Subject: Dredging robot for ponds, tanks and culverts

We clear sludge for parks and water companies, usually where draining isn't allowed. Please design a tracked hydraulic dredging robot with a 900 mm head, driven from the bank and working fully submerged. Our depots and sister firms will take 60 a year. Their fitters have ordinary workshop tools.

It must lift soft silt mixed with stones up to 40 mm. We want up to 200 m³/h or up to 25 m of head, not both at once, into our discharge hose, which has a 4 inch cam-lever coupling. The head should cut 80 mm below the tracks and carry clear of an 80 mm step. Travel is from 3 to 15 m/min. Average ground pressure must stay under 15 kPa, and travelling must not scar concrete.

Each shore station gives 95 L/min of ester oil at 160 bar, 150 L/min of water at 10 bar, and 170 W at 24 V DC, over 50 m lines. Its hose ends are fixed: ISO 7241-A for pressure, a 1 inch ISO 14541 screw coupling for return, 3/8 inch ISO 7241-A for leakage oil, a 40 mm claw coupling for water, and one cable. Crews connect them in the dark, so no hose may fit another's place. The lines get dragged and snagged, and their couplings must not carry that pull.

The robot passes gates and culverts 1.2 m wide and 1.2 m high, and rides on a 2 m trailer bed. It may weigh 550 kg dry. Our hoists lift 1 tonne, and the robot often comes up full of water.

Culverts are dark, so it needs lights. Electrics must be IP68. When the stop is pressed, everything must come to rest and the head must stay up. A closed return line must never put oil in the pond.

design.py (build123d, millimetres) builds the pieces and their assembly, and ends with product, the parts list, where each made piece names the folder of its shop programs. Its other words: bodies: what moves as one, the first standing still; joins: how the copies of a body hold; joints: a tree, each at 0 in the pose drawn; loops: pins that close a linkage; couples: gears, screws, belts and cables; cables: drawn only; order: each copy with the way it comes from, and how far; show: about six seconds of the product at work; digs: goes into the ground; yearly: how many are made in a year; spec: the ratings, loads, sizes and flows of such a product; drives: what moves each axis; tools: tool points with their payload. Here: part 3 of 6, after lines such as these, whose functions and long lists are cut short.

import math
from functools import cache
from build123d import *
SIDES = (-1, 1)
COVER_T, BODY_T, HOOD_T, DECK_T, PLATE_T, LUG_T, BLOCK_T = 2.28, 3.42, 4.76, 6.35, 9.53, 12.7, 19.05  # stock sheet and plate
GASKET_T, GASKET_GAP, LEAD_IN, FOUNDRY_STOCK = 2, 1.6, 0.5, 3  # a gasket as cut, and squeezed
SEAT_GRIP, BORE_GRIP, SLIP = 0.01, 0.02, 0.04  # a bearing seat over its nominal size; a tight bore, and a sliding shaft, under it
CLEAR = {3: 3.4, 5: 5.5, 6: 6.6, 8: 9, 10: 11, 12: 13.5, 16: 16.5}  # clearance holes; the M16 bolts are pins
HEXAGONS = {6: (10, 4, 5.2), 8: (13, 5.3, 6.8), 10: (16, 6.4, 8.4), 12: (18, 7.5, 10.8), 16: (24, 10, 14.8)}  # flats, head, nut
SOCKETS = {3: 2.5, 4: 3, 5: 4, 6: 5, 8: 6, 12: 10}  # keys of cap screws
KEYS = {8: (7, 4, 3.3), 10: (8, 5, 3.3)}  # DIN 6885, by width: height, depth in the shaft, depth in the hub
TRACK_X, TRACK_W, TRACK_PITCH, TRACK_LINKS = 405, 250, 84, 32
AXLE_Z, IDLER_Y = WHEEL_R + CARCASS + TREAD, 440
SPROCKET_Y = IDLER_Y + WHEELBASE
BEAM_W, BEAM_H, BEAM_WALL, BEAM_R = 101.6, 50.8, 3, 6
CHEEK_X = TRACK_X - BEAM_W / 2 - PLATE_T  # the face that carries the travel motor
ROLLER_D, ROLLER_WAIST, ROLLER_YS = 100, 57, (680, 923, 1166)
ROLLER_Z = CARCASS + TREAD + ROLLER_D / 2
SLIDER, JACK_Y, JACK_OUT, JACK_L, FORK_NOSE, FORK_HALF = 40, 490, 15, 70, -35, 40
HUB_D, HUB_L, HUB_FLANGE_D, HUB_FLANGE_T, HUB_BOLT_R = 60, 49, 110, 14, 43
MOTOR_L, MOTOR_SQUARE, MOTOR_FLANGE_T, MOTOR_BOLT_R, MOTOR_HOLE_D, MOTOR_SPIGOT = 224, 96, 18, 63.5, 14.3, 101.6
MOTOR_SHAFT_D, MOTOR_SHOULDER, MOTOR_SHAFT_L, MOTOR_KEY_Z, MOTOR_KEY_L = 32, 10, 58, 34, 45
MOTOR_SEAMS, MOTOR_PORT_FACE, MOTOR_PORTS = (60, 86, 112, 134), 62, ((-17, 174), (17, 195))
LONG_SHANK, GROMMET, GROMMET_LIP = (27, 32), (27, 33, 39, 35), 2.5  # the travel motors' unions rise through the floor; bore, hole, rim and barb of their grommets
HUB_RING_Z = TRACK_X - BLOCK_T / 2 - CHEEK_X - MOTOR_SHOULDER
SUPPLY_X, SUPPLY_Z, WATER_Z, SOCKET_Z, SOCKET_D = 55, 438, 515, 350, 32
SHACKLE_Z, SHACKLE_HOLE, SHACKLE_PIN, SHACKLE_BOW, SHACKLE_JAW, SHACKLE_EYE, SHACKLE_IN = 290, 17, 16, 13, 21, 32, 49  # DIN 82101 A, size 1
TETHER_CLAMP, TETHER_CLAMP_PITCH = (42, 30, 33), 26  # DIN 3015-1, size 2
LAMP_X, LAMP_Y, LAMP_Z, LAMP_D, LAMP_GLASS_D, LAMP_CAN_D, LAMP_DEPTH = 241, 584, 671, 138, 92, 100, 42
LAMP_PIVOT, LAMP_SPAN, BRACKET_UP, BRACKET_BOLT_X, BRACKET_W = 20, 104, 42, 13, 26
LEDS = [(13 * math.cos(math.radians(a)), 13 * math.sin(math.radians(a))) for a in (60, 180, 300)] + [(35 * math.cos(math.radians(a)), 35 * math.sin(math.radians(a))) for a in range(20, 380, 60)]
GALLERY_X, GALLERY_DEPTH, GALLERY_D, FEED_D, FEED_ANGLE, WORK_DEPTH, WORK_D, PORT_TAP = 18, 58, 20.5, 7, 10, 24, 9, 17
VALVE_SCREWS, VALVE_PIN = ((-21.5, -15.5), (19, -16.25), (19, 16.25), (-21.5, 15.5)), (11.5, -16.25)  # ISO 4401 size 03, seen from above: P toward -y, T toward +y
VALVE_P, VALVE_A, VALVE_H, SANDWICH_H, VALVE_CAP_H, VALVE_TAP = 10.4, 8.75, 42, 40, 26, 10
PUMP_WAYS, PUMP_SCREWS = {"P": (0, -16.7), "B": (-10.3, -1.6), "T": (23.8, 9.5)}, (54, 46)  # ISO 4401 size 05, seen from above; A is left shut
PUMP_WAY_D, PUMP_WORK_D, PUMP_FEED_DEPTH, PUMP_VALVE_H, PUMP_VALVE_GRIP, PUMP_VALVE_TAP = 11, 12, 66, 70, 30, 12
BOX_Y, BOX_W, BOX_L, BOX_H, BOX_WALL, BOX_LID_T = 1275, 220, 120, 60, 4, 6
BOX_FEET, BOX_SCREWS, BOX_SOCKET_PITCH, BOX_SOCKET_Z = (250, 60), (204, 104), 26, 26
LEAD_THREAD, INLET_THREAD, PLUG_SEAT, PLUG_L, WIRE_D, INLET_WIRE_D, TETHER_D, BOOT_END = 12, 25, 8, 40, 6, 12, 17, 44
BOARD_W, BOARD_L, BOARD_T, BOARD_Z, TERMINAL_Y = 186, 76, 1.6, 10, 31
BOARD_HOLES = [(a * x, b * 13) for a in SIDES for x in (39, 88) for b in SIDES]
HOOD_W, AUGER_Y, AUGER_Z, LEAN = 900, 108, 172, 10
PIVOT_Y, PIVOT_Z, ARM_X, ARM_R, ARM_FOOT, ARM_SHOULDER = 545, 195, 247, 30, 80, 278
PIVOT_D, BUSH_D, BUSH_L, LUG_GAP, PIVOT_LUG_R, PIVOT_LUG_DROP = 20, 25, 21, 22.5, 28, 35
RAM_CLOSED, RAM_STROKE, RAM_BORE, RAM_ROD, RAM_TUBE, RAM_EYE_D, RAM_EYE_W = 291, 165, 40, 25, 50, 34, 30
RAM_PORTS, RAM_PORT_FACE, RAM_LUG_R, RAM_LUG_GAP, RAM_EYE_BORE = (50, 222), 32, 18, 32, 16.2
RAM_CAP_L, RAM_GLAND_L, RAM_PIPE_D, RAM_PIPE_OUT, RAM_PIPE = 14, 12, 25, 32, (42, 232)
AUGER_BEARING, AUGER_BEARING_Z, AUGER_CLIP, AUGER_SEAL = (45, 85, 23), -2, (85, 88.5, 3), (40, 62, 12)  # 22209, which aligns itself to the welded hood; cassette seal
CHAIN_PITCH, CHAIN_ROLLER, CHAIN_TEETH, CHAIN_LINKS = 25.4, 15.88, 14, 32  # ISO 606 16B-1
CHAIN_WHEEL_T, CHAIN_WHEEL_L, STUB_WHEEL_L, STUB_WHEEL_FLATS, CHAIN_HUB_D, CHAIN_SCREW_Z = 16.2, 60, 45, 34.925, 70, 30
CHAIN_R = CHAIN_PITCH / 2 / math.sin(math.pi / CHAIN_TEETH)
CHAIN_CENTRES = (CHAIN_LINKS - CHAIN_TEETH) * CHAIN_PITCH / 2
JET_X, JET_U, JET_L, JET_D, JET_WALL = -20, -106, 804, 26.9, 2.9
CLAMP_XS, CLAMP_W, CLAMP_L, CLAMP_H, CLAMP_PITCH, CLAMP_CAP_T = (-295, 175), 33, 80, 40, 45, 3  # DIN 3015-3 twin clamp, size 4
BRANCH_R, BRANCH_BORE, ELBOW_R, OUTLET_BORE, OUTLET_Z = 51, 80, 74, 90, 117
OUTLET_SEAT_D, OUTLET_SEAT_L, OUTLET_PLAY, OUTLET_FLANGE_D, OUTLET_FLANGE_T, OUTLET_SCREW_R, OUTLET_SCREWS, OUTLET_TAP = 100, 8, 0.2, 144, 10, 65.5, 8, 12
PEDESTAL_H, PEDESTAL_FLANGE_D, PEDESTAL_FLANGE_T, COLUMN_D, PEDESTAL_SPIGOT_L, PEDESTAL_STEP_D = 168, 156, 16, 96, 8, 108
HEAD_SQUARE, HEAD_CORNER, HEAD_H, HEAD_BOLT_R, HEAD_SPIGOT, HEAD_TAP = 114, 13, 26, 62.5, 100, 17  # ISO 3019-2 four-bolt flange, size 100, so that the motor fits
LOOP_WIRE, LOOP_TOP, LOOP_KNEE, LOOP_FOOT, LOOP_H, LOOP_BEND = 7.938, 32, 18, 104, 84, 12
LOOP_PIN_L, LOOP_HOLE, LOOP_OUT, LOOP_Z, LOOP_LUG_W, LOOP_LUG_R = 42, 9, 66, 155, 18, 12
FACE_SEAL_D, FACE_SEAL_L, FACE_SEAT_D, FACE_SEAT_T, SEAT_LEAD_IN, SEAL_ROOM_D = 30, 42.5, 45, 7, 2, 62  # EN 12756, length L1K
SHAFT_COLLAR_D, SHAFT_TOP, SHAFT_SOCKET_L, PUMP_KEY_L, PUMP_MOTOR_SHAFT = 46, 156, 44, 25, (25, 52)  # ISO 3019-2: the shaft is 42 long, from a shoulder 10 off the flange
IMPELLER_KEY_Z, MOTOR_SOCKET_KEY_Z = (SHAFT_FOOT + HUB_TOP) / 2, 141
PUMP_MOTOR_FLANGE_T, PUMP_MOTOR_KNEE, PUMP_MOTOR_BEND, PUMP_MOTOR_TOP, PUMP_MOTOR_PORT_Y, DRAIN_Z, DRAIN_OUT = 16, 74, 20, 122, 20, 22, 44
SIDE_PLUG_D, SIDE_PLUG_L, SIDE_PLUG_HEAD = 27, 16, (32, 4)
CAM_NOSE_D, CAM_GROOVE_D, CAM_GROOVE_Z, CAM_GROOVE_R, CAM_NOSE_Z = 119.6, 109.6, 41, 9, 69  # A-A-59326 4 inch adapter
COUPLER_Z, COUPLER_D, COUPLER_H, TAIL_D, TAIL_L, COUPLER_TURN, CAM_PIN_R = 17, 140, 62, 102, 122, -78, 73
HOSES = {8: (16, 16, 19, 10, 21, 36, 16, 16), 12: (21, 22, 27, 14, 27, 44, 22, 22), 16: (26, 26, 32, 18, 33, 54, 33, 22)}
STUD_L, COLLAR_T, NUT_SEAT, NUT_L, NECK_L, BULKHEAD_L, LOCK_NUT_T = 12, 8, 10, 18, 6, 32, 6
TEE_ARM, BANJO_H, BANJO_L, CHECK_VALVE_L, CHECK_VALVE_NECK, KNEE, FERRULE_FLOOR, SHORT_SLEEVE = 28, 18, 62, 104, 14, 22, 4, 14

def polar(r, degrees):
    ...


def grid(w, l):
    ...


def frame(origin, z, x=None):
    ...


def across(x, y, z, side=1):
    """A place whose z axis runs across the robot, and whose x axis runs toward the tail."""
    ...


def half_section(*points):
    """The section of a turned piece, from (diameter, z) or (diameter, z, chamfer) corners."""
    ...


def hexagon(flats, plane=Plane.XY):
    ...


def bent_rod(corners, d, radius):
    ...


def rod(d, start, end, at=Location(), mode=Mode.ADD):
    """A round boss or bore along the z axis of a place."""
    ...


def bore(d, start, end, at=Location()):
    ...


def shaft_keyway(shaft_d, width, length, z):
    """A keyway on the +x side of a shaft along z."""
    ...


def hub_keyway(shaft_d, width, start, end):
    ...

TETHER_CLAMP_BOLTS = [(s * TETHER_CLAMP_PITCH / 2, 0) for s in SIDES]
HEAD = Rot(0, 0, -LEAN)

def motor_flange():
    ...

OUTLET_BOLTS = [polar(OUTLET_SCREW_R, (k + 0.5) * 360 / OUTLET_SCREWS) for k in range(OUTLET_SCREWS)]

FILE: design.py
@cache
def make_outlet_adapter():
    spigot, foot = OUTLET_SEAT_D - OUTLET_PLAY, 0.5 - OUTLET_SEAT_L
    with BuildPart() as adapter:
        revolve(half_section((OUTLET_BORE, foot), (spigot, foot, 1), (spigot, 0), (OUTLET_FLANGE_D, 0), (OUTLET_FLANGE_D, OUTLET_FLANGE_T, 1), (CAM_NOSE_D, OUTLET_FLANGE_T), (CAM_NOSE_D, CAM_GROOVE_Z - CAM_GROOVE_R),
                             (CAM_GROOVE_D, CAM_GROOVE_Z - 4), (CAM_GROOVE_D, CAM_GROOVE_Z + 4), (CAM_NOSE_D, CAM_GROOVE_Z + CAM_GROOVE_R), (CAM_NOSE_D, CAM_NOSE_Z, 2), (OUTLET_BORE, CAM_NOSE_Z)), Axis.Z)
        for point in OUTLET_BOLTS:
            bore(CLEAR[6], 0, OUTLET_FLANGE_T, Pos(point))
    return adapter.part


LOOP_SIDE = [(LOOP_TOP / 2, -LOOP_WIRE / 2), (LOOP_TOP / 2, -LOOP_KNEE), (LOOP_FOOT / 2, -LOOP_H)]
LOOP_CORNERS = [*[(-x, z) for x, z in LOOP_SIDE], *LOOP_SIDE[::-1]]


@cache
def make_lifting_loop():
    """Both ends are welded under its pin, so that it can't open."""
    return bent_rod(LOOP_CORNERS, LOOP_WIRE, LOOP_BEND)


@cache
def make_loop_pin():
    with BuildPart() as pin:
        rod(LOOP_WIRE, -LOOP_PIN_L / 2, LOOP_PIN_L / 2)
    return pin.part


# ---------------------------------------------------------------- standard parts
def chamfered_hexagon(flats, low, high):
    corner = flats / math.cos(math.radians(30)) + 0.2
    with BuildPart() as prism:
        extrude(hexagon(flats, Plane.XY.offset(low)), amount=high - low)
        revolve(half_section((0, low), (corner, low), (corner, high - 0.06 * flats), (flats - 0.5, high), (0, high)), Axis.Z, mode=Mode.INTERSECT)
    return prism.part


@cache
def make_hex_bolt(d, length):
    with BuildPart() as bolt:
        add(chamfered_hexagon(HEXAGONS[d][0], 0, HEXAGONS[d][1]))
        rod(d, -length, 0)
    return bolt.part


@cache
def make_nut(d, flats=0, height=0):
    with BuildPart() as nut:
        add(chamfered_hexagon(flats or HEXAGONS[d][0], 0, height or HEXAGONS[d][2]))
        Hole(d / 2)
    return nut.part


@cache
def make_lock_nut(d):
    flats, _, height = HEXAGONS[d]
    with BuildPart() as nut:
        add(chamfered_hexagon(flats, 0, height))
        revolve(half_section((0, height / 2), (0.94 * flats, height / 2), (0.94 * flats, height + 0.3 * d, 0.1 * d), (0, height + 0.3 * d)), Axis.Z)
        Hole(d / 2)
    return nut.part


@cache
def make_cap_screw(d, length):
    with BuildPart() as screw:
        rod({3: 5.5, 4: 7, 5: 8.5, 6: 10, 8: 13, 12: 18}[d], 0, d)
        rod(d, -length, 0)
        extrude(hexagon(SOCKETS[d], Plane.XY.offset(d)), amount=-0.55 * d, mode=Mode.SUBTRACT)
    return screw.part


@cache
def make_countersunk_screw(d, length):
    with BuildPart() as screw:
        revolve(half_section((0, 0), (2.24 * d, 0), (d, -0.62 * d), (d, -length), (0, -length)), Axis.Z)
        extrude(hexagon(SOCKETS[d] - 1), amount=-0.4 * d, mode=Mode.SUBTRACT)
    return screw.part


@cache
def make_set_screw(d, length):
    with BuildPart() as screw:
        rod(d, -length, 0)
        extrude(hexagon(d / 2), amount=-d / 2, mode=Mode.SUBTRACT)
    return screw.part


@cache
def make_ring(inside, outside, width):
    """Washers, bearing rings, and dowels (inside 0)."""
    with BuildPart() as ring:
        revolve(half_section((inside, 0), (outside, 0), (outside, width), (inside, width)), Axis.Z)
    return ring.part


def race(bearing):
    return bearing[0] + 0.32 * (bearing[1] - bearing[0])


@cache
def make_inner_ring(bearing):
    (d, _, width), outside = bearing, race(bearing)
    with BuildPart() as ring:
        revolve(half_section((d, 0, 0.6), (outside, 0), (outside, width), (d, width, 0.6)), Axis.Z)
    return ring.part


@cache
def make_outer_ring(bearing):
    """With the balls and seals."""
    (_, outside, width), gap = bearing, race(bearing) + 0.1
    land = outside - 0.3 * (outside - bearing[0])
    with BuildPart() as ring:
        revolve(half_section((gap, 0.4), (land, 0.4), (land, 0), (outside, 0, 0.3), (outside, width, 0.3), (land, width), (land, width - 0.4), (gap, width - 0.4)), Axis.Z)
    return ring.part


@cache
def make_circlip(clip):
    bore_d, groove_d, thickness = clip
    with BuildPart() as ring:
        with BuildSketch():
            Circle(groove_d / 2)
            Circle(0.43 * bore_d, mode=Mode.SUBTRACT)
            with Locations((bore_d / 2, 0)):
                Rectangle(bore_d / 2, bore_d / 6, mode=Mode.SUBTRACT)
        extrude(amount=thickness)
    return ring.part


@cache
def make_auger_circlip():
    """It thins from its back toward the lugs."""
    r, back, lug, hole, gap = AUGER_CLIP[1] / 2, 7.2, 8.6, 3.5, 12  # DIN 472
    with BuildPart() as ring:
        with BuildSketch():
            Circle(r)
            with Locations((0.2 * back, 0)):
                Circle(r - 0.8 * back, mode=Mode.SUBTRACT)
            with PolarLocations(r - lug / 2, 2, -13, 26, endpoint=True):
                Circle(lug / 2 - 0.1)
                Circle(hole / 2, mode=Mode.SUBTRACT)
            Rectangle(r, gap, align=(Align.MIN, Align.CENTER), mode=Mode.SUBTRACT)
        extrude(amount=AUGER_CLIP[2])
    return ring.part


@cache
def make_shaft_circlip(clip):
    shaft_d, groove_d, thickness = clip
    with BuildPart() as ring:
        with BuildSketch():
            Circle(0.58 * shaft_d)
            Circle(groove_d / 2, mode=Mode.SUBTRACT)
            with Locations((shaft_d / 2, 0)):
                Rectangle(shaft_d / 2, shaft_d / 8, mode=Mode.SUBTRACT)
        extrude(amount=thickness)
    return ring.part


@cache
def make_cassette_seal(seal):
    """Its lips run on a hardened sleeve of its own, behind a labyrinth."""
    d, outside, w = seal
    with BuildPart() as ring:
        revolve(half_section((d, 0, 0.5), (outside, 0, 0.5), (outside, w), (outside - 4, w), (outside - 4, w - 3), (outside - 5, w - 3), (outside - 5, w), (d, w, 0.5)), Axis.Z)
    return ring.part


@cache
def make_grommet():
    way_, hole, rim, barb = GROMMET
    with BuildPart() as grommet:
        revolve(half_section((way_, -GROMMET_LIP), (rim, -GROMMET_LIP, 1), (rim, 0), (hole, 0), (hole, BODY_T), (barb, BODY_T), (hole - 1, BODY_T + GROMMET_LIP), (way_, BODY_T + GROMMET_LIP)), Axis.Z)
    return grommet.part


@cache
def make_key(width, length):
    with BuildPart() as key:
        with BuildSketch():
            SlotOverall(length, width)
        extrude(amount=KEYS[width][0])
    return key.part


@cache
def make_o_ring(inside, cord, stretch=0):
    with BuildPart() as ring:
        Torus((inside + stretch + cord) / 2, cord / 2)
    return ring.part


EYE_BOLT_D = 20  # thread, major diameter
EYE_BOLT_PITCH = 2.5  # thread pitch
EYE_BOLT_L = 30  # thread length below the collar
EYE_BOLT_COLLAR = 40  # collar diameter
EYE_BOLT_E = 14  # collar height
EYE_BOLT_OUTER = 72  # ring, outer diameter
EYE_BOLT_INNER = 40  # ring, inner diameter
EYE_BOLT_H = 71  # from the seat to the ring's top


def make_eye_bolt_bolt():
    wire = (EYE_BOLT_OUTER - EYE_BOLT_INNER) / 2
    middle = EYE_BOLT_H - EYE_BOLT_OUTER / 2
    with BuildPart() as bolt:
        Cylinder(EYE_BOLT_D / 2, EYE_BOLT_L, align=(Align.CENTER, Align.CENTER, Align.MAX))
        chamfer(bolt.faces().sort_by(Axis.Z)[0].edges(), EYE_BOLT_PITCH * 0.6)
        # the collar rises as a cone into the ring
        Cylinder(EYE_BOLT_COLLAR / 2, 0.45 * EYE_BOLT_E, align=(Align.CENTER, Align.CENTER, Align.MIN))
        with Locations((0, 0, 0.45 * EYE_BOLT_E)):
            Cone(0.49 * EYE_BOLT_COLLAR, 0.28 * wire, 0.55 * EYE_BOLT_E, align=(Align.CENTER, Align.CENTER, Align.MIN))
        with Locations(Location((0, 0, middle), (90, 0, 0))):
            Torus(EYE_BOLT_OUTER / 2 - wire / 2, wire / 2)
    return bolt.part


GREASE_NIPPLE_D = 6  # thread, major diameter
GREASE_NIPPLE_DEEP = 5.5  # length of the thread
GREASE_NIPPLE_AF = 7  # hexagon, across flats
GREASE_NIPPLE_BODY = 3  # height of the hexagon
GREASE_NIPPLE_ANGLE = 0  # the head's lean from the thread's axis
GREASE_NIPPLE_Z = 3  # height at which the head's axis leaves the thread's
GREASE_NIPPLE_OUT = 0  # along the head's axis to its foot
GREASE_NIPPLE_HEAD = 6.5  # diameter of the head's bead, which the coupler grips


def make_grease_nipple_nipple():
    lean = math.radians(GREASE_NIPPLE_ANGLE)
    along = (math.sin(lean), 0, math.cos(lean))
    with BuildPart() as nipple:
        Cylinder(GREASE_NIPPLE_D / 2, GREASE_NIPPLE_DEEP, align=(Align.CENTER, Align.CENTER, Align.MAX))
        chamfer(nipple.edges().group_by(Axis.Z)[0], 0.6)
        with BuildSketch():
            RegularPolygon(GREASE_NIPPLE_AF / 2, 6, major_radius=False, rotation=30)  # a flat faces +x
        extrude(amount=GREASE_NIPPLE_BODY)
        with BuildSketch(Plane(origin=(0, 0, GREASE_NIPPLE_Z), x_dir=(along[2], 0, -along[0]), z_dir=(0, -1, 0))):  # half the head
            f = GREASE_NIPPLE_OUT
            Polygon((0, 0), (3, 0), (3, f), (2.45, f + 1.4), (2.45, f + 2.8), (GREASE_NIPPLE_HEAD / 2, f + 3.8), (GREASE_NIPPLE_HEAD / 2, f + 4.9), (1.6, f + 7.5), (0, f + 7.5), align=None)
        revolve(axis=Axis((0, 0, GREASE_NIPPLE_Z), along))
        with Locations(Plane(origin=(0, 0, GREASE_NIPPLE_Z), x_dir=(along[2], 0, -along[0]), z_dir=along).offset(GREASE_NIPPLE_OUT + 7.5)):
            Cylinder(1, 1, mode=Mode.SUBTRACT)
            with Locations((0, 0, -0.9)):
                Sphere(0.9)  # the ball that closes it
        with Locations((0, 0, -GREASE_NIPPLE_DEEP)):
            Cylinder(1.25, GREASE_NIPPLE_DEEP + GREASE_NIPPLE_Z, align=(Align.CENTER, Align.CENTER, Align.MIN), mode=Mode.SUBTRACT)
    return nipple.part

PORT_D = 22  # thread's major diameter
PORT_PITCH = 1.5  # thread pitch
PORT_L = 14  # length under the collar
PORT_COLLAR = 27  # collar diameter
PORT_C = 4  # collar thickness
PORT_S = 10  # hexagon across flats, socket or head
PORT_SOCKET = 7.5  # socket depth, 0 with a hexagon head
PORT_HEAD = 0  # hexagon head's height above the collar, 0 with a socket


def make_port_plug():
    with BuildPart() as plug:
        Cylinder(PORT_D / 2, PORT_L, align=(Align.CENTER, Align.CENTER, Align.MAX))
        chamfer(plug.edges().group_by(Axis.Z)[0], 0.7 * PORT_PITCH)
        with BuildSketch():  # the undercut where the thread runs out
            Circle(PORT_D / 2 + 1)
            Circle(PORT_D / 2 - 0.8 * PORT_PITCH, mode=Mode.SUBTRACT)
        extrude(amount=-1.5 * PORT_PITCH, mode=Mode.SUBTRACT)
        Cylinder(PORT_COLLAR / 2, PORT_C, align=(Align.CENTER, Align.CENTER, Align.MIN))
        chamfer(plug.edges().group_by(Axis.Z)[-1], 0.5)
        if PORT_HEAD:
            with BuildPart(mode=Mode.PRIVATE) as head:
                with BuildSketch(Plane.XY.offset(PORT_C)):
                    RegularPolygon(PORT_S / 2, 6, major_radius=False)
                extrude(amount=PORT_HEAD)
                with Locations((0, 0, PORT_C)):  # the corners are turned off at 30 degrees
                    Cone(PORT_S * 0.475 + 1.732 * PORT_HEAD, PORT_S * 0.475, PORT_HEAD, align=(Align.CENTER, Align.CENTER, Align.MIN), mode=Mode.INTERSECT)
            add(head.part)
        if PORT_SOCKET:
            with BuildSketch(Plane.XY.offset(PORT_C)):
                RegularPolygon(PORT_S / 2, 6, major_radius=False)
            extrude(amount=-PORT_SOCKET, mode=Mode.SUBTRACT)
    return plug.part


OIL_D = 12  # thread's major diameter
OIL_PITCH = 1.5  # thread pitch
OIL_L = 12  # length under the collar
OIL_COLLAR = 17  # collar diameter
OIL_C = 3  # collar thickness
OIL_S = 6  # hexagon across flats, socket or head
OIL_SOCKET = 7  # socket depth, 0 with a hexagon head
OIL_HEAD = 0  # hexagon head's height above the collar, 0 with a socket


def make_oil_plug():
    with BuildPart() as plug:
        Cylinder(OIL_D / 2, OIL_L, align=(Align.CENTER, Align.CENTER, Align.MAX))
        chamfer(plug.edges().group_by(Axis.Z)[0], 0.7 * OIL_PITCH)
        with BuildSketch():  # the undercut where the thread runs out
            Circle(OIL_D / 2 + 1)
            Circle(OIL_D / 2 - 0.8 * OIL_PITCH, mode=Mode.SUBTRACT)
        extrude(amount=-1.5 * OIL_PITCH, mode=Mode.SUBTRACT)
        Cylinder(OIL_COLLAR / 2, OIL_C, align=(Align.CENTER, Align.CENTER, Align.MIN))
        chamfer(plug.edges().group_by(Axis.Z)[-1], 0.5)
        if OIL_HEAD:
            with BuildPart(mode=Mode.PRIVATE) as head:
                with BuildSketch(Plane.XY.offset(OIL_C)):
                    RegularPolygon(OIL_S / 2, 6, major_radius=False)
                extrude(amount=OIL_HEAD)
                with Locations((0, 0, OIL_C)):  # the corners are turned off at 30 degrees
                    Cone(OIL_S * 0.475 + 1.732 * OIL_HEAD, OIL_S * 0.475, OIL_HEAD, align=(Align.CENTER, Align.CENTER, Align.MIN), mode=Mode.INTERSECT)
            add(head.part)
        if OIL_SOCKET:
            with BuildSketch(Plane.XY.offset(OIL_C)):
                RegularPolygon(OIL_S / 2, 6, major_radius=False)
            extrude(amount=-OIL_SOCKET, mode=Mode.SUBTRACT)
    return plug.part


SHACKLE_ARM, SHACKLE_HALF = (SHACKLE_JAW + SHACKLE_BOW) / 2 + LEAD_IN, SHACKLE_JAW / 2 + SHACKLE_BOW + 2 * LEAD_IN


@cache
def make_shackle():
    """It hangs from its pin, which lies along x."""
    along, bottom = frame((0, 0, 0), (1, 0, 0)), -SHACKLE_PIN / 2 - SHACKLE_IN + SHACKLE_JAW / 2
    with BuildPart() as shackle:
        with BuildLine(Plane.XZ) as path:
            Line((-SHACKLE_ARM, 0), (-SHACKLE_ARM, bottom))
            ThreePointArc((-SHACKLE_ARM, bottom), (0, bottom - SHACKLE_ARM), (SHACKLE_ARM, bottom))
            Line((SHACKLE_ARM, bottom), (SHACKLE_ARM, 0))
        with BuildSketch(Plane((-SHACKLE_ARM, 0, 0))):
            Circle(SHACKLE_BOW / 2)
        sweep(path=path.line)
        for side in SIDES:
            rod(SHACKLE_EYE, side * SHACKLE_JAW / 2, side * SHACKLE_HALF, along)
        bore(SHACKLE_PIN, -SHACKLE_EYE, 0, along)
        bore(SHACKLE_HOLE, 0, SHACKLE_EYE, along)
    return shackle.part


@cache
def make_shackle_pin():
    with BuildPart() as pin:
        revolve(half_section((0, -SHACKLE_HALF), (SHACKLE_PIN, -SHACKLE_HALF, 1), (SHACKLE_PIN, SHACKLE_HALF), (22, SHACKLE_HALF), (22, SHACKLE_HALF + 5), (0, SHACKLE_HALF + 5)), Axis.Z)
        with BuildSketch(Plane.XZ):
            with Locations((0, SHACKLE_HALF + 12)):
                RectangleRounded(20, 20, 7)
                Circle(4, mode=Mode.SUBTRACT)
        extrude(amount=4, both=True)
    return pin.part


GLAND_H = 20


@cache
def make_gland(d, cable):
    with BuildPart() as gland:
        rod(d, -8, 8)
        extrude(hexagon(d + 3), amount=4)
        add(chamfered_hexagon(d + 3, 7, GLAND_H))
        Hole(cable / 2 + 0.25)
    return gland.part


# ---------------------------------------------------------------- bought units
@cache
def make_chain():
    run, pins = (CHAIN_LINKS - CHAIN_TEETH) // 2, []
    for centre, way in ((Vector(0, 0), 1), (Vector(CHAIN_CENTRES, 0), -1)):
        pins += [centre + polar(way * CHAIN_R, 90 + k * 360 / CHAIN_TEETH) for k in range(CHAIN_TEETH // 2)]
        pins += [centre + Vector(k * CHAIN_PITCH, -CHAIN_R) * way for k in range(run)]
    with BuildPart() as chain:
        with BuildSketch(Plane.XY.offset(12.2), Plane.XY.offset(-12.2)):
            SlotCenterToCenter(CHAIN_CENTRES, 2 * CHAIN_R + 21)
            SlotCenterToCenter(CHAIN_CENTRES, 2 * CHAIN_R - 21, mode=Mode.SUBTRACT)
        extrude(amount=3.6, both=True)
        with Locations(*[p - Vector(CHAIN_CENTRES / 2, 0) for p in pins]):
            Cylinder(CHAIN_ROLLER / 2, 20)
            Cylinder(8.28 / 2, 36.1)
    return chain.part


CHAIN_SCREW = frame((0, 0, CHAIN_SCREW_Z - CHAIN_WHEEL_T / 2), (1, 0, 0))


def chain_wheel(length):
    half = CHAIN_WHEEL_T / 2
    with BuildPart() as wheel:
        revolve(half_section((0, -half), (2 * CHAIN_R + 11, -half, 2.5), (2 * CHAIN_R + 11, half, 2.5), (CHAIN_HUB_D, half), (CHAIN_HUB_D, length - half), (0, length - half)), Axis.Z)
        with BuildSketch():
            with PolarLocations(CHAIN_R, CHAIN_TEETH, 90):
                Circle(CHAIN_ROLLER / 2 + 0.1)
                Polygon((-3.3, -7.1), (8, -12.4), (8, 12.4), (-3.3, 7.1), align=None)
        extrude(amount=half, both=True, mode=Mode.SUBTRACT)
        bore(8, 0, CHAIN_HUB_D, CHAIN_SCREW)
    return wheel.part


@cache
def make_chain_wheel():
    with BuildPart() as wheel:
        add(chain_wheel(CHAIN_WHEEL_L))
        Hole(MOTOR_SHAFT_D / 2)
        hub_keyway(MOTOR_SHAFT_D, 10, -CHAIN_WHEEL_T, CHAIN_WHEEL_L)
    return wheel.part


@cache
def make_stub_wheel():
    with BuildPart() as wheel:
        add(chain_wheel(STUB_WHEEL_L))
        extrude(Rot(0, 0, 90) * hexagon(STUB_WHEEL_FLATS), amount=STUB_WHEEL_L, both=True, mode=Mode.SUBTRACT)
    return wheel.part


def motor_port(k):
    x, z = MOTOR_PORTS[k]
    return frame((x, MOTOR_PORT_FACE, -z), (0, 1, 0), (0, 0, -1))


def orbital_shaft(play=0):
    """The flange's face is z = 0; the shaft points to +z."""
    return half_section((0, -50), (46 + play, -50), (46 + play, -20 + play), (35 + play, -20 + play), (35 + play, MOTOR_SHOULDER), (MOTOR_SHAFT_D, MOTOR_SHOULDER), (MOTOR_SHAFT_D, MOTOR_SHAFT_L, 1), (0, MOTOR_SHAFT_L))


@cache
def make_orbital_motor():
    rear, half = MOTOR_SEAMS[-1], MOTOR_SQUARE / 2
    with BuildPart() as motor:
        extrude(motor_flange(), amount=-MOTOR_FLANGE_T)
        rod(MOTOR_SPIGOT, 0, 6)
        with BuildSketch():
            RectangleRounded(MOTOR_SQUARE, MOTOR_SQUARE, 20)
        extrude(amount=-MOTOR_L)
        with Locations((0, MOTOR_PORT_FACE / 2, -(rear + MOTOR_L) / 2)):
            Box(MOTOR_SQUARE - 22, MOTOR_PORT_FACE, MOTOR_L - rear)
        with BuildSketch(*[Plane.XY.offset(-z) for z in MOTOR_SEAMS]):  # joints of housing, wear plate, gear set and valve plate
            Rectangle(2 * MOTOR_SQUARE, 2 * MOTOR_SQUARE)
            RectangleRounded(MOTOR_SQUARE - 1.6, MOTOR_SQUARE - 1.6, 19, mode=Mode.SUBTRACT)
        extrude(amount=0.8, mode=Mode.SUBTRACT)
        for x, y in grid(MOTOR_SQUARE - 24, MOTOR_SQUARE - 24):  # tie bolts, on tapered bosses
            bore(24, -MOTOR_L, 12 - MOTOR_L, Pos(x, y))
            with Locations((x, y, 12 - MOTOR_L)):
                Cone(11.5, 5, 36, align=(Align.CENTER, Align.CENTER, Align.MIN))
            add(Pos(x, y, 12 - MOTOR_L) * Rot(180, 0, 0) * chamfered_hexagon(13, 0, 8))
        with Locations((0, 0, -MOTOR_L)):
            extrude(hexagon(17, Plane.XY.offset(-MOTOR_L)), amount=-5)  # drain plug
        for k in (0, 1):
            bore(22, -PORT_TAP, 0, motor_port(k))
        revolve(orbital_shaft(0.1), Axis.Z, mode=Mode.SUBTRACT)
    return motor.part


@cache
def make_orbital_output():
    with BuildPart() as shaft:
        revolve(orbital_shaft(), Axis.Z)
        shaft_keyway(MOTOR_SHAFT_D, 10, MOTOR_KEY_L, MOTOR_KEY_Z)
        bore(10, MOTOR_SHAFT_L - 22, MOTOR_SHAFT_L)
    return shaft.part


KNUCKLE = Location((0, 0, PUMP_MOTOR_KNEE), (0, -PUMP_MOTOR_BEND, 0))
PISTON_PORTS = [KNUCKLE * Pos(-4, s * PUMP_MOTOR_PORT_Y, PUMP_MOTOR_TOP) for s in SIDES]
DRAIN_PORT = KNUCKLE * frame((DRAIN_OUT, 0, DRAIN_Z), (1, 0, 0), (0, 0, 1))
LEAK_PORT = KNUCKLE * frame((0, DRAIN_OUT, DRAIN_Z), (0, 1, 0), (0, 0, -1))  # the case's second drain
SIDE_PORTS = [KNUCKLE * frame((-12, s * 46, 100), (0, s, 0)) for s in SIDES]


def piston_shaft(play=0):
    d, length = PUMP_MOTOR_SHAFT
    return half_section((0, -length), (d, -length, 1), (d, -10), (30 + play, -10), (30 + play, 10 - play), (50 + play, 10 - play), (50 + play, 50), (0, 50))


@cache
def make_piston_motor():
    with BuildPart() as barrel:
        Sphere(39.5)
        revolve(half_section((0, 0), (78, 0), (82, 46), (0, 46)), Axis.Z)
        with BuildSketch(Plane.XY.offset(62)):
            RectangleRounded(84, 84, 12)
        extrude(amount=15)
        rod(80, 46, 78)
        with BuildSketch(Plane.XY.offset(34)):
            with Locations(*grid(62, 62)):
                RectangleRounded(22, 22, 8)
        extrude(amount=28)
        with BuildSketch(Plane.XY.offset(78)):
            RectangleRounded(84, 84, 12)
        extrude(amount=12)
        with BuildSketch(Plane.XZ):  # port plate
            with BuildLine():
                Polyline((-38, 90), (36, 90), (20, PUMP_MOTOR_TOP), (-28, PUMP_MOTOR_TOP), close=True)
            make_face()
        extrude(amount=38, both=True)
        for y in SIDES:
            rod(13, 90, 97, Pos(31, y * 31))
    with BuildPart() as motor:
        with BuildSketch():
            RectangleRounded(HEAD_SQUARE, HEAD_SQUARE, HEAD_CORNER)
        extrude(amount=PUMP_MOTOR_FLANGE_T)
        rod(HEAD_SPIGOT - SLIP, -PEDESTAL_SPIGOT_L, 0)
        rod(78, 0, PUMP_MOTOR_KNEE)
        add(KNUCKLE * barrel.part)
        with Locations((-36, -12, 58)):
            Sphere(12)  # a boss of the casting
        for port in (DRAIN_PORT, LEAK_PORT):
            rod(30, -DRAIN_OUT / 2, 0, port)
        for port in SIDE_PORTS:
            rod(42, -2 * SIDE_PLUG_L, 0, port)
            bore(SIDE_PLUG_D, -SIDE_PLUG_L, 0, port)
        for k in range(4):
            bore(CLEAR[10], 0, PUMP_MOTOR_FLANGE_T, Pos(polar(HEAD_BOLT_R, 45 + 90 * k)))
        for port in (*PISTON_PORTS, DRAIN_PORT, LEAK_PORT):
            bore(22, -PORT_TAP, 0, port)
        revolve(piston_shaft(0.1), Axis.Z, mode=Mode.SUBTRACT)
    return motor.part


@cache
def make_side_plug():
    d, height = SIDE_PLUG_HEAD
    with BuildPart() as plug:
        revolve(half_section((0, 1 - SIDE_PLUG_L), (SIDE_PLUG_D, 1 - SIDE_PLUG_L, 1), (SIDE_PLUG_D, 0), (d, 0), (d, height, LEAD_IN), (0, height)), Axis.Z)
        extrude(hexagon(12, Plane.XY.offset(height)), amount=-8, mode=Mode.SUBTRACT)
    return plug.part


@cache
def make_piston_output():
    with BuildPart() as shaft:
        revolve(piston_shaft(), Axis.Z)
        shaft_keyway(PUMP_MOTOR_SHAFT[0], 8, PUMP_KEY_L, MOTOR_SOCKET_KEY_Z - PEDESTAL_H)
    return shaft.part


@cache
def make_seal_head():
    """Rotating face, bellows and spring of the mechanical seal."""
    length = FACE_SEAL_L - FACE_SEAT_T
    with BuildPart() as head:
        revolve(half_section((FACE_SEAL_D, 0), (46, 0), (46, 3), (41, 3), (41, length - 10), (46, length - 10), (46, length - 3), (41, length - 3), (41, length), (33, length), (33, length - 8), (FACE_SEAL_D, length - 8)), Axis.Z)
    return head.part


RAM_NECK, RAM_PISTON, RAM_GLAND_THREAD = 21, (34, 54), (42, 1.5, 18)
RAM_MOUTH = frame((RAM_CLOSED - RAM_NECK - RAM_GLAND_L, 0, 0), (1, 0, 0))


def ram_port(k):
    return Pos(RAM_PORTS[k], 0, RAM_PORT_FACE)


@cache
def make_ram_barrel():
    along, end = frame((0, 0, 0), (1, 0, 0)), RAM_MOUTH.position.X
    with BuildPart() as barrel:
        rod(RAM_EYE_D, -RAM_EYE_W / 2, RAM_EYE_W / 2, frame((0, 0, 0), (0, 1, 0)))
        rod(RAM_ROD, 10, 26, along)
        rod(RAM_TUBE, 24, end, along)
        rod(RAM_TUBE + 3, end - 4, end, along)
        rod(RAM_TUBE + 3, 24, 24 + RAM_CAP_L, along)
        for k in (0, 1):
            rod(26, -12, 0, ram_port(k))
            bore(14, -10, 0, ram_port(k))
        bore(RAM_BORE, RAM_PISTON[0], RAM_PISTON[1] + RAM_STROKE, along)
        bore(RAM_ROD + 0.1, RAM_PISTON[1], end, along)
        bore(RAM_GLAND_THREAD[0], end - RAM_GLAND_THREAD[2] - 2, end, along)
        bore(RAM_EYE_BORE, -RAM_EYE_W, RAM_EYE_W, frame((0, 0, 0), (0, 1, 0)))
    return barrel.part


@cache
def make_ram_gland():
    """The screwed cap that holds the rod's wiper."""
    d, hole, (thread, _, length) = RAM_TUBE + 6, RAM_ROD + 0.1, RAM_GLAND_THREAD
    with BuildPart() as gland:
        revolve(half_section((hole, -length), (thread, -length), (thread, 0), (d, 0, 1), (d, RAM_GLAND_L, 2), (hole + 10, RAM_GLAND_L), (hole + 10, RAM_GLAND_L - 1), (hole, RAM_GLAND_L - 1)), Axis.Z)
    return gland.part


@cache
def make_ram_pipe():
    """The oil way that lies along the barrel's inner side."""
    with BuildPart() as pipe:
        rod(RAM_PIPE_D, *RAM_PIPE, frame((0, RAM_PIPE_OUT, 0), (1, 0, 0)))
        fillet(pipe.edges().filter_by(GeomType.CIRCLE), 10)
        bore(RAM_TUBE, *RAM_PIPE, frame((0, 0, 0), (1, 0, 0)))
    return pipe.part


@cache
def make_ram_rod():
    along = frame((-RAM_CLOSED, 0, 0), (1, 0, 0))
    with BuildPart() as ram:
        rod(RAM_EYE_D, -RAM_EYE_W / 2, RAM_EYE_W / 2, frame((0, 0, 0), (0, 1, 0)))
        rod(RAM_ROD, RAM_PISTON[1], RAM_CLOSED - 10, along)
        rod(RAM_BORE - 0.1, *RAM_PISTON, along)
        bore(RAM_EYE_BORE, -RAM_EYE_W, RAM_EYE_W, frame((0, 0, 0), (0, 1, 0)))
    return ram.part


LAMP_BEZEL_T, LAMP_TAIL = 9, frame((0, -12, -LAMP_DEPTH), (0, 0, -1))


@cache
def make_lamp_housing():
    with BuildPart() as lamp:
        revolve(half_section((0, -LAMP_DEPTH), (LAMP_CAN_D, -LAMP_DEPTH, 5), (LAMP_CAN_D, -2), (LAMP_D, -2), (LAMP_D, LAMP_BEZEL_T, 2), (LAMP_GLASS_D, LAMP_BEZEL_T, 2), (LAMP_GLASS_D, 5), (LAMP_GLASS_D + 10, 5), (LAMP_GLASS_D + 10, 0),
                             (LAMP_GLASS_D - 2, 0), (LAMP_GLASS_D - 2, -10), (LAMP_GLASS_D - 18, -10), (LAMP_GLASS_D - 18, 3 - LAMP_DEPTH), (0, 3 - LAMP_DEPTH)), Axis.Z)
        for k in range(6):  # bezel screws
            screw = Pos(polar(58, 90 + 60 * k) + (0, 0, LAMP_BEZEL_T))
            bore(11, -2.5, 0, screw)
            rod(8.5, -2.5, 0, screw)
            extrude(hexagon(4, Plane(screw)), amount=-2, mode=Mode.SUBTRACT)
        for side in SIDES:
            boss = frame((side * LAMP_SPAN / 2, 0, -LAMP_PIVOT), (side, 0, 0))
            rod(16, -8, 0, boss)
            bore(6, -10, 0, boss)
        rod(14, 0, 10, LAMP_TAIL)
        bore(WIRE_D + 0.5, -3, 10, LAMP_TAIL)
    return lamp.part


@cache
def make_lamp_mask():
    with BuildPart() as mask:
        with BuildSketch(Plane.XY.offset(-8)):
            Circle(LAMP_GLASS_D / 2 - 1)
            with Locations(*LEDS):
                Circle(8, mode=Mode.SUBTRACT)
        extrude(amount=8)
    return mask.part


@cache
def make_lamp_module():
    """Nine LEDs with their lenses on an aluminium-core board."""
    with BuildPart() as module:
        rod(LAMP_GLASS_D - 2, -10, -8)
        with Locations(*[(x, y, -4) for x, y in LEDS]):
            Cylinder(7.8, 8)
    return module.part


@cache
def make_clamp_half():
    with BuildPart() as half:
        Box(CLAMP_L, CLAMP_W, CLAMP_H / 2 - 0.3, align=(Align.CENTER, Align.CENTER, Align.MIN))
        Hole(CLEAR[8] / 2)
        for side in SIDES:
            bore(JET_D, -CLAMP_W, CLAMP_W, frame((side * CLAMP_PITCH / 2, 0, CLAMP_H / 2), (0, 1, 0)))
    return half.part


@cache
def make_clamp_cap():
    with BuildPart() as cap:
        Box(CLAMP_L, CLAMP_W, CLAMP_CAP_T, align=(Align.CENTER, Align.CENTER, Align.MIN))
        Hole(CLEAR[8] / 2)
    return cap.part


def tether_clamp_block(height):
    with BuildPart() as block:
        Box(*TETHER_CLAMP[:2], height, align=(Align.CENTER, Align.CENTER, Align.MIN))
        with Locations(*TETHER_CLAMP_BOLTS):
            Hole(CLEAR[6] / 2)
    return block.part


@cache
def make_tether_clamp():
    _, width, height = TETHER_CLAMP
    with BuildPart() as half:
        add(tether_clamp_block(height / 2))
        bore(TETHER_D - 1, -width, width, frame((0, 0, height / 2), (0, 1, 0)))
    return half.part


@cache
def make_tether_clamp_cap():
    return tether_clamp_block(CLAMP_CAP_T)


CAM_PIN_Z, CAM_W, CAM_EAR_T, CAM_RING = CAM_GROOVE_Z - COUPLER_Z, 14, 7, (32, -62)
CAM_SEAT_Z = CAM_NOSE_Z - COUPLER_Z


@cache
def make_coupler():
    bore_d, top, tail = CAM_NOSE_D + 0.8, COUPLER_H + 4, COUPLER_H + TAIL_L + 4
    barbs = [c for z in (tail - 86, tail - 46) for c in ((TAIL_D - 3, z - 8), (TAIL_D, z - 8), (TAIL_D, z), (TAIL_D - 3, z + 5))]
    with BuildPart() as coupler:
        revolve(half_section((bore_d, 0, 1), (COUPLER_D, 0, 1), (COUPLER_D, 7), (COUPLER_D - 4, 9), (COUPLER_D - 4, COUPLER_H - 14), (COUPLER_D + 4, COUPLER_H - 11), (COUPLER_D + 4, COUPLER_H - 2), (COUPLER_D - 10, top), (TAIL_D - 3, top),
                             *barbs, (TAIL_D - 3, tail - 14), (TAIL_D + 2, tail - 12), (TAIL_D + 2, tail, 1), (TAIL_D - 6, tail), (TAIL_D - 12, tail - 10), (TAIL_D - 12, CAM_SEAT_Z + 6), (bore_d, CAM_SEAT_Z + 6)), Axis.Z)
        with BuildSketch(*[Plane.XZ.offset(s * (CAM_W + CAM_EAR_T + 0.6) / 2) for s in SIDES]):
            with BuildLine():
                Polyline((66, 8), (78, 10), (CAM_PIN_R + 10, CAM_PIN_Z - 6), (CAM_PIN_R + 10, CAM_PIN_Z + 8), (74, COUPLER_H - 10), (66, COUPLER_H - 10), close=True)
            make_face()
            mirror(about=Plane.YZ)
        extrude(amount=CAM_EAR_T / 2, both=True)
        with Locations((0, 0, CAM_PIN_Z)):
            Box(2 * COUPLER_D, CAM_W + 0.6, 28, mode=Mode.SUBTRACT)
        for side in SIDES:
            bore(6, -20, 20, frame((side * CAM_PIN_R, 0, CAM_PIN_Z), (0, 1, 0)))
    return coupler.part


@cache
def make_cam_lever():
    nose = CAM_PIN_R - CAM_GROOVE_D / 2
    with BuildPart() as lever:
        with BuildSketch(Plane.XZ):
            Circle(11)
            Polygon((-nose, 4), (-nose, -4), (-6, -9), (-6, 9), align=None)
            Polygon((2, -8), (CAM_RING[0] - 4, CAM_RING[1]), (CAM_RING[0] + 4, CAM_RING[1] + 3), (10.5, 0), align=None)
            with Locations(CAM_RING):
                Circle(6)
                Circle(3.2, mode=Mode.SUBTRACT)
            Circle(6.1 / 2, mode=Mode.SUBTRACT)
        extrude(amount=CAM_W / 2, both=True)
    return lever.part


PULL_RING_R = 17


@cache
def make_pull_ring():
    with BuildPart() as ring:
        Torus(PULL_RING_R, 1.2)
    return ring.part


def valve_block(height, length):
    with BuildPart() as block:
        Box(length, 46, height, align=(Align.CENTER, Align.CENTER, Align.MIN))
        with Locations(*VALVE_SCREWS):
            Hole(CLEAR[5] / 2)
    return block.part


VALVE_LEAD, PUMP_VALVE_LEAD = [frame((14, 0, height + VALVE_CAP_H - 10), (1, 0, 0)) for height in (VALVE_H, PUMP_VALVE_H)]


def terminal_box(height, lead_):
    with Locations((0, 0, height + VALVE_CAP_H / 2)):
        Box(28, 44, VALVE_CAP_H)
    rod(14, 0, 12, lead_)
    bore(WIRE_D + 0.5, -8, 12, lead_)


@cache
def make_valve():
    with BuildPart() as valve:
        add(valve_block(VALVE_H, 70))
        for side in SIDES:  # solenoids
            coil = frame((0, 0, VALVE_H / 2 + 2), (side, 0, 0))
            rod(40, 35, 88, coil)
            rod(26, 88, 100, coil)
        terminal_box(VALVE_H, VALVE_LEAD)
        for x, y in ((0, VALVE_P), (0, -VALVE_P), (VALVE_A, 0), (-VALVE_A, 0)):
            bore(FEED_D, 0, 12, Pos(x, y))
    return valve.part


@cache
def make_pump_valve():
    with BuildPart() as valve:
        Box(96, 70, PUMP_VALVE_H, align=(Align.CENTER, Align.CENTER, Align.MIN))
        coil = frame((0, 0, PUMP_VALVE_H - 30), (1, 0, 0))
        rod(58, 48, 116, coil)
        rod(36, 116, 130, coil)
        terminal_box(PUMP_VALVE_H, PUMP_VALVE_LEAD)
        for x, y in grid(*PUMP_SCREWS):
            bore(CLEAR[6], 0, PUMP_VALVE_GRIP, Pos(x, y))
            bore(11, PUMP_VALVE_GRIP, PUMP_VALVE_H, Pos(x, y))
        for x, y in PUMP_WAYS.values():
            bore(PUMP_WAY_D, 0, 16, Pos(x, y))
    return valve.part


@cache
def make_sandwich_valve():
    with BuildPart() as valve:
        add(valve_block(SANDWICH_H, 96))
        for side in SIDES:  # cartridges
            add(frame((side * 48, 0, SANDWICH_H / 2), (side, 0, 0)) * chamfered_hexagon(24, 0, 16))
        with Locations((0, VALVE_P), (0, -VALVE_P), (VALVE_A, 0), (-VALVE_A, 0)):
            Hole(FEED_D / 2)
    return valve.part


BOX_SOCKETS = [frame((k * BOX_SOCKET_PITCH, -BOX_L / 2, BOX_SOCKET_Z), (0, -1, 0), (0, 0, 1)) for k in range(-3, 4)]
BOX_INLET = frame((0, BOX_L / 2, BOX_SOCKET_Z), (0, 1, 0))


@cache
def make_junction_box():
    with BuildPart() as box:
        with BuildSketch():
            RectangleRounded(BOX_W, BOX_L, 8)
        extrude(amount=BOX_H)
        with BuildSketch():
            RectangleRounded(BOX_FEET[0] + 16, BOX_FEET[1] + 20, 6)
            with Locations(*grid(*BOX_FEET)):
                Circle(CLEAR[6] / 2, mode=Mode.SUBTRACT)
        extrude(amount=BOX_WALL)
        extrude(box_mouth().moved(Pos(0, 0, BOX_WALL)), amount=BOX_H, mode=Mode.SUBTRACT)
        for x, y in BOARD_HOLES:
            rod(7, BOX_WALL, BOARD_Z, Pos(x, y))
            bore(3, 2, BOARD_Z, Pos(x, y))
        for x, y in grid(*BOX_SCREWS):
            bore(4, BOX_H - 12, BOX_H, Pos(x, y))
        for socket in BOX_SOCKETS:
            bore(LEAD_THREAD, -BOX_WALL, 0, socket)
        bore(INLET_THREAD, -BOX_WALL, 0, BOX_INLET)
    return box.part


def box_mouth():
    with BuildSketch() as mouth:
        Rectangle(BOX_W - 2 * BOX_WALL, BOX_L - 2 * BOX_WALL)
        with Locations(*grid(*BOX_SCREWS)):
            Circle(7, mode=Mode.SUBTRACT)
    return mouth.sketch


@cache
def make_box_lid():
    with BuildPart() as lid:
        with BuildSketch():
            RectangleRounded(BOX_W, BOX_L, 8)
            with Locations(*grid(*BOX_SCREWS)):
                Circle(4.5 / 2, mode=Mode.SUBTRACT)
        extrude(amount=BOX_LID_T)
    return lid.part


@cache
def make_box_socket(thread, cable):
    """A wet-mate bulkhead socket with potted tails, and a key of its own."""
    with BuildPart() as socket:
        rod(thread, -8, PLUG_SEAT + 10)
        add(chamfered_hexagon(thread + 7, 0, PLUG_SEAT - 1))
        bore(cable + 0.5, -8, -2)
        bore(thread - 4, PLUG_SEAT + 2, PLUG_SEAT + 10)
        with Locations((thread / 2 - 2, 0, PLUG_SEAT + 6)):
            Box(2, 2, 8)
    return socket.part


@cache
def make_plug(thread, cable):
    """Moulded on its lead, with a screwed sleeve."""
    with BuildPart() as plug:
        revolve(half_section((thread, 0), (thread + 3.5, 0, LEAD_IN), (thread + 3.5, 20, LEAD_IN), (thread + 1, 20), (cable + 4, PLUG_L), (cable + 0.5, PLUG_L), (cable + 0.5, PLUG_L - 12), (0, PLUG_L - 12), (0, 10), (thread, 10)), Axis.Z)
    return plug.part


@cache
def make_tether_socket():
    """Its wiring side is potted, with the cable, in a moulded boot."""
    with BuildPart() as socket:
        revolve(half_section((0, 0), (SOCKET_D, 0), (SOCKET_D, -20), (SOCKET_D - 4, -20), (TETHER_D + 5, -BOOT_END), (TETHER_D + 0.5, -BOOT_END), (TETHER_D + 0.5, 12 - BOOT_END), (0, 12 - BOOT_END)), Axis.Z)
        add(chamfered_hexagon(41, 0, 8))
        rod(38, 8, 40)
        bore(30, 20, 40)
    return socket.part


# ---------------------------------------------------------------- hose ends and fittings, bought
def way(size):
    return HOSES[size][3] - 4


def neck_end(size, angle, stud):
    """Where a hose end's tube meets its ferrule."""
    start, r = (COLLAR_T if stud else NUT_L) + NECK_L, HOSES[size][6]
    return Pos(r, 0, start) * Rot(0, angle, 0) * Pos(-r, 0, 8 if angle else 0)


@cache
def make_hose_end(size, angle, stud, sleeve):
    """A crimped end with a swivel nut, straight or bent, or with a fixed stud."""
    _, thread, flats, tube, _, _, r, stud_d = HOSES[size]
    top = COLLAR_T if stud else NUT_L
    with BuildPart() as end:
        add(chamfered_hexagon(min(flats, stud_d + 5) if stud else flats, 0, top))
        if stud:
            rod(stud_d, -STUD_L, 0)
        else:
            bore(thread, 0, NUT_SEAT)
        rod(tube, top, top + NECK_L)
        bore(way(size), -STUD_L, top + NECK_L)
        if angle:
            with BuildSketch(Plane.XY.offset(top + NECK_L)):
                Circle(tube / 2)
                Circle(way(size) / 2, mode=Mode.SUBTRACT)
            revolve(axis=Axis((r, 0, top + NECK_L), (0, 1, 0)), revolution_arc=angle)
            add(neck_end(size, angle, stud) * Pos(0, 0, -8) * make_ring(way(size), tube, 8))
        add(neck_end(size, angle, stud) * make_ferrule(size, sleeve))
    return end.part


@cache
def make_ferrule(size, length):
    hose, d = HOSES[size][0] + 0.6, HOSES[size][4]
    with BuildPart() as sleeve:
        revolve(half_section((way(size), 0), (d, 0, 2), (d, length), (hose, length), (hose, FERRULE_FLOOR), (way(size), FERRULE_FLOOR)), Axis.Z)
        if length > SHORT_SLEEVE:
            with Locations((0, 0, 8)):
                with PolarLocations(d / 2, 8, 22.5):  # flats that the crimping jaws leave
                    Box(0.8, d / 2, length, align=(Align.CENTER, Align.CENTER, Align.MIN), mode=Mode.SUBTRACT)
    return sleeve.part


BANJO_TIP = frame((BANJO_L, 0, BANJO_H / 2 + 3), (1, 0, 0))


@cache
def make_banjo_end():
    with BuildPart() as end:
        rod(26, 0, BANJO_H)
        rod(HOSES[8][3], 8 - BANJO_L, -HOSES[8][5], BANJO_TIP)
        add(BANJO_TIP * Pos(0, 0, -HOSES[8][5]) * make_ferrule(8, HOSES[8][5]))
        bore(way(8), -BANJO_L, -HOSES[8][5], BANJO_TIP)
        bore(14.2, 0, BANJO_H)
    return end.part


@cache
def make_banjo_bolt():
    with BuildPart() as bolt:
        add(chamfered_hexagon(24, 0, 7))
        rod(14, -BANJO_H - 8, 0)
        bore(7, -BANJO_H - 8, -3)
        bore(5, -8, 8, frame((0, 0, 3 - BANJO_H / 2), (1, 0, 0)))
    return bolt.part


@cache
def make_union(size, below, length):
    """A straight fitting for a swivel nut, with a port stud or a long bulkhead thread below its hexagon."""
    thread = HOSES[size][1]
    with BuildPart() as union:
        add(chamfered_hexagon(max(HOSES[size][2], below + 5), 0, COLLAR_T))
        rod(thread, COLLAR_T, COLLAR_T + STUD_L)
        rod(below, -length, 0)
        Hole(way(size) / 2)
    return union.part


@cache
def make_long_union():
    shank_d, shank_l = LONG_SHANK
    with BuildPart() as union_:
        add(Pos(0, 0, shank_l) * make_union(8, 22, shank_l + STUD_L))
        add(make_ring(way(8), shank_d, shank_l))
    return union_.part


ELBOW_MOUTH = frame((KNEE + 2, 0, KNEE), (1, 0, 0), (0, 0, -1))


@cache
def make_drain_elbow():
    thread = HOSES[12][1]
    with BuildPart() as elbow:
        add(chamfered_hexagon(HOSES[12][2], 0, COLLAR_T))
        rod(thread, -STUD_L, KNEE)
        with Locations((0, 0, KNEE)):
            Sphere(thread / 2 + 0.5)
        rod(thread, -KNEE - 2, NUT_SEAT, ELBOW_MOUTH)
        bore(way(12), -STUD_L, KNEE + 3)
        bore(way(12) - 0.5, -KNEE - 2, NUT_SEAT, ELBOW_MOUTH)
    return elbow.part


TEE_MOUTHS = [frame((s * (TEE_ARM - NUT_SEAT), 0, 0), (s, 0, 0), (0, 0, 1)) for s in SIDES] + [Pos(0, 0, TEE_ARM - NUT_SEAT)]


@cache
def make_tee():
    with BuildPart() as tee:
        Box(2 * (TEE_ARM - NUT_SEAT) - 4, 18, 18)
        for mouth in TEE_MOUTHS:
            rod(HOSES[8][1], NUT_SEAT - TEE_ARM, NUT_SEAT, mouth)
        bore(way(8), -TEE_ARM, TEE_ARM, frame((0, 0, 0), (1, 0, 0)))
        bore(way(8) - 0.5, 0, TEE_ARM)
    return tee.part


WATER_MOUTHS = [frame((s * 20, 0, 26), (s, 0, 0), (0, 0, 1)) for s in SIDES]


@cache
def make_water_tee():
    thread = HOSES[16][1]
    with BuildPart() as tee:
        add(chamfered_hexagon(HOSES[16][2], 0, COLLAR_T - 2))
        rod(thread, -BULKHEAD_L, 12)
        with Locations((0, 0, 26)):
            Box(30, 30, 30)
        rod(thread, -40 - NUT_SEAT, NUT_SEAT, WATER_MOUTHS[1])
        bore(way(16), -40 - NUT_SEAT, NUT_SEAT, WATER_MOUTHS[1])
        bore(way(16) - 0.5, -BULKHEAD_L, 26)
    return tee.part


RUN_TOP, RUN_BRANCH = Pos(0, 0, 48), frame((20, 0, 33), (1, 0, 0), (0, 0, 1))


@cache
def make_return_tee():
    thread = HOSES[16][1]
    with BuildPart() as tee:
        add(chamfered_hexagon(HOSES[16][2], 0, NUT_L))
        rod(thread, NUT_L - 48, NUT_SEAT, RUN_TOP)
        rod(HOSES[12][1], -20, NUT_SEAT, RUN_BRANCH)
        bore(thread, 0, NUT_SEAT)
        bore(way(16), -48, NUT_SEAT, RUN_TOP)
        bore(way(12), -20, NUT_SEAT, RUN_BRANCH)
    return tee.part


@cache
def make_check_valve():
    with BuildPart() as valve:
        add(chamfered_hexagon(30, CHECK_VALVE_NECK, CHECK_VALVE_L - CHECK_VALVE_NECK))
        rod(28, 0, CHECK_VALVE_L)
        bore(22, 0, NUT_SEAT)
        bore(22, CHECK_VALVE_L - PORT_TAP, CHECK_VALVE_L)
        Hole(way(12) / 2)
    return valve.part


@cache
def make_quick_coupler():
    with BuildPart() as coupler:
        add(chamfered_hexagon(34, 0, 22))
        revolve(half_section((0, 22), (29, 22), (29, 36), (25, 38), (25, 42), (29, 44), (29, 48), (24, 50), (24, 60, 1), (0, 60)), Axis.Z)
        bore(HOSES[16][1], 0, NUT_SEAT)
        Hole(way(16) / 2)
    return coupler.part


@cache
def make_drain_coupler():
    with BuildPart() as coupler:
        add(chamfered_hexagon(22, 0, 18))
        revolve(half_section((0, 18), (17, 18), (17, 26), (14, 27), (14, 30), (17, 31), (17, 34), (13, 35), (13, 40, 1), (0, 40)), Axis.Z)
        bore(HOSES[8][1], 0, NUT_SEAT)
        Hole(way(8) / 2)
    return coupler.part


@cache
def make_return_coupler():
    """A screwed socket: it takes neither of the other two hoses, and can't be left half latched."""
    with BuildPart() as coupler:
        add(chamfered_hexagon(41, 0, 22))
        revolve(half_section((0, 22), (46, 22), (46, 34), (55, 34, 2), (55, 70, 2), (42, 70, 1), (42, 42), (0, 42)), Axis.Z)
        bore(HOSES[16][1], 0, NUT_SEAT)
        Hole(way(16) / 2)
    return coupler.part

@cache
def make_water_coupler():
    with BuildPart() as coupler:
        add(chamfered_hexagon(32, 0, 18))
        revolve(half_section((0, 18), (30, 18), (30, 28), (50, 32), (50, 38), (0, 38)), Axis.Z)
        with PolarLocations(24, 2):  # claws
            with Locations((0, 0, 43)):
                Box(8, 18, 16)
            with Locations((-4, 0, 48.5)):
                Box(8, 18, 5)
        bore(HOSES[16][1], 0, NUT_SEAT)
        Hole(way(16) / 2)
    return coupler.part


# ---------------------------------------------------------------- where everything stands
FLIP = Rot(180, 0, 0)


def up(places, z):
    return [p * Pos(0, 0, z) for p in places]


def each(places, inner):
    return [p * q for p in places for q in inner]


def around(r, count, start=0, z=0):
    return [Pos(polar(r, start + 360 / count * k) + (0, 0, z)) for k in range(count)]


def spots(points, z=0):
    return [Pos(x, y, z) for x, y in points]


def plate(x, y, z, thickness):
    """A plate that stands along the robot, with its middle at x."""
    return across(x - thickness / 2, y, z)


def keyed(shaft, shaft_d, width, z):
    return shaft * frame((shaft_d / 2 - KEYS[width][1], 0, z), (1, 0, 0), (0, 0, 1))


def hood(x, side=1):
    return across(x, AUGER_Y, AUGER_Z, side)


def head(x, u=0, w=0):
    return hood(x) * HEAD * Pos(u, w)


def on_roof_front(x, u, w):
    """A place on the leaning roof, with z up and x toward the tail."""
    return head(x, u, w) * Rot(-90, 0, 0)


# Running gear
IDLERS = [across(s * TRACK_X, IDLER_Y, AXLE_Z) for s in SIDES]
ROLLERS = [across(s * TRACK_X, y, ROLLER_Z) for s in SIDES for y in ROLLER_YS]
WHEELS = IDLERS + ROLLERS
WHEEL_ENDS = each(WHEELS, (Location(), FLIP))
TRACK_MOTORS = [frame((s * CHEEK_X, SPROCKET_Y, AXLE_Z), (s, 0, 0), (0, s, 0)) for s in SIDES]  # ports up
TRACK_SHAFTS = [frame((s * CHEEK_X, SPROCKET_Y, AXLE_Z), (s, 0, 0), (0, 0, 1)) for s in SIDES]
TRACK_PORTS = [frame((motor * motor_port(k)).position, (0, 0, 1), (0, -1, 0)) for motor in TRACK_MOTORS for k in (0, 1)]
RING_SEATS = each(TRACK_SHAFTS, around(HUB_BOLT_R, 6, 0, MOTOR_SHOULDER + HUB_RING_Z + BLOCK_T))
SLIDERS = up(WHEEL_ENDS[:4], BEAM_W / 2 + PLATE_T)
JACKS = [frame((s * TRACK_X + k * (BEAM_W / 2 + PLATE_T + JACK_OUT), JACK_Y, AXLE_Z), (0, 1, 0), (1, 0, 0)) for s in SIDES for k in SIDES]
PIVOT_LUG_XS = [s * (ARM_X + k * (LUG_GAP + PLATE_T) / 2) for s in SIDES for k in SIDES]
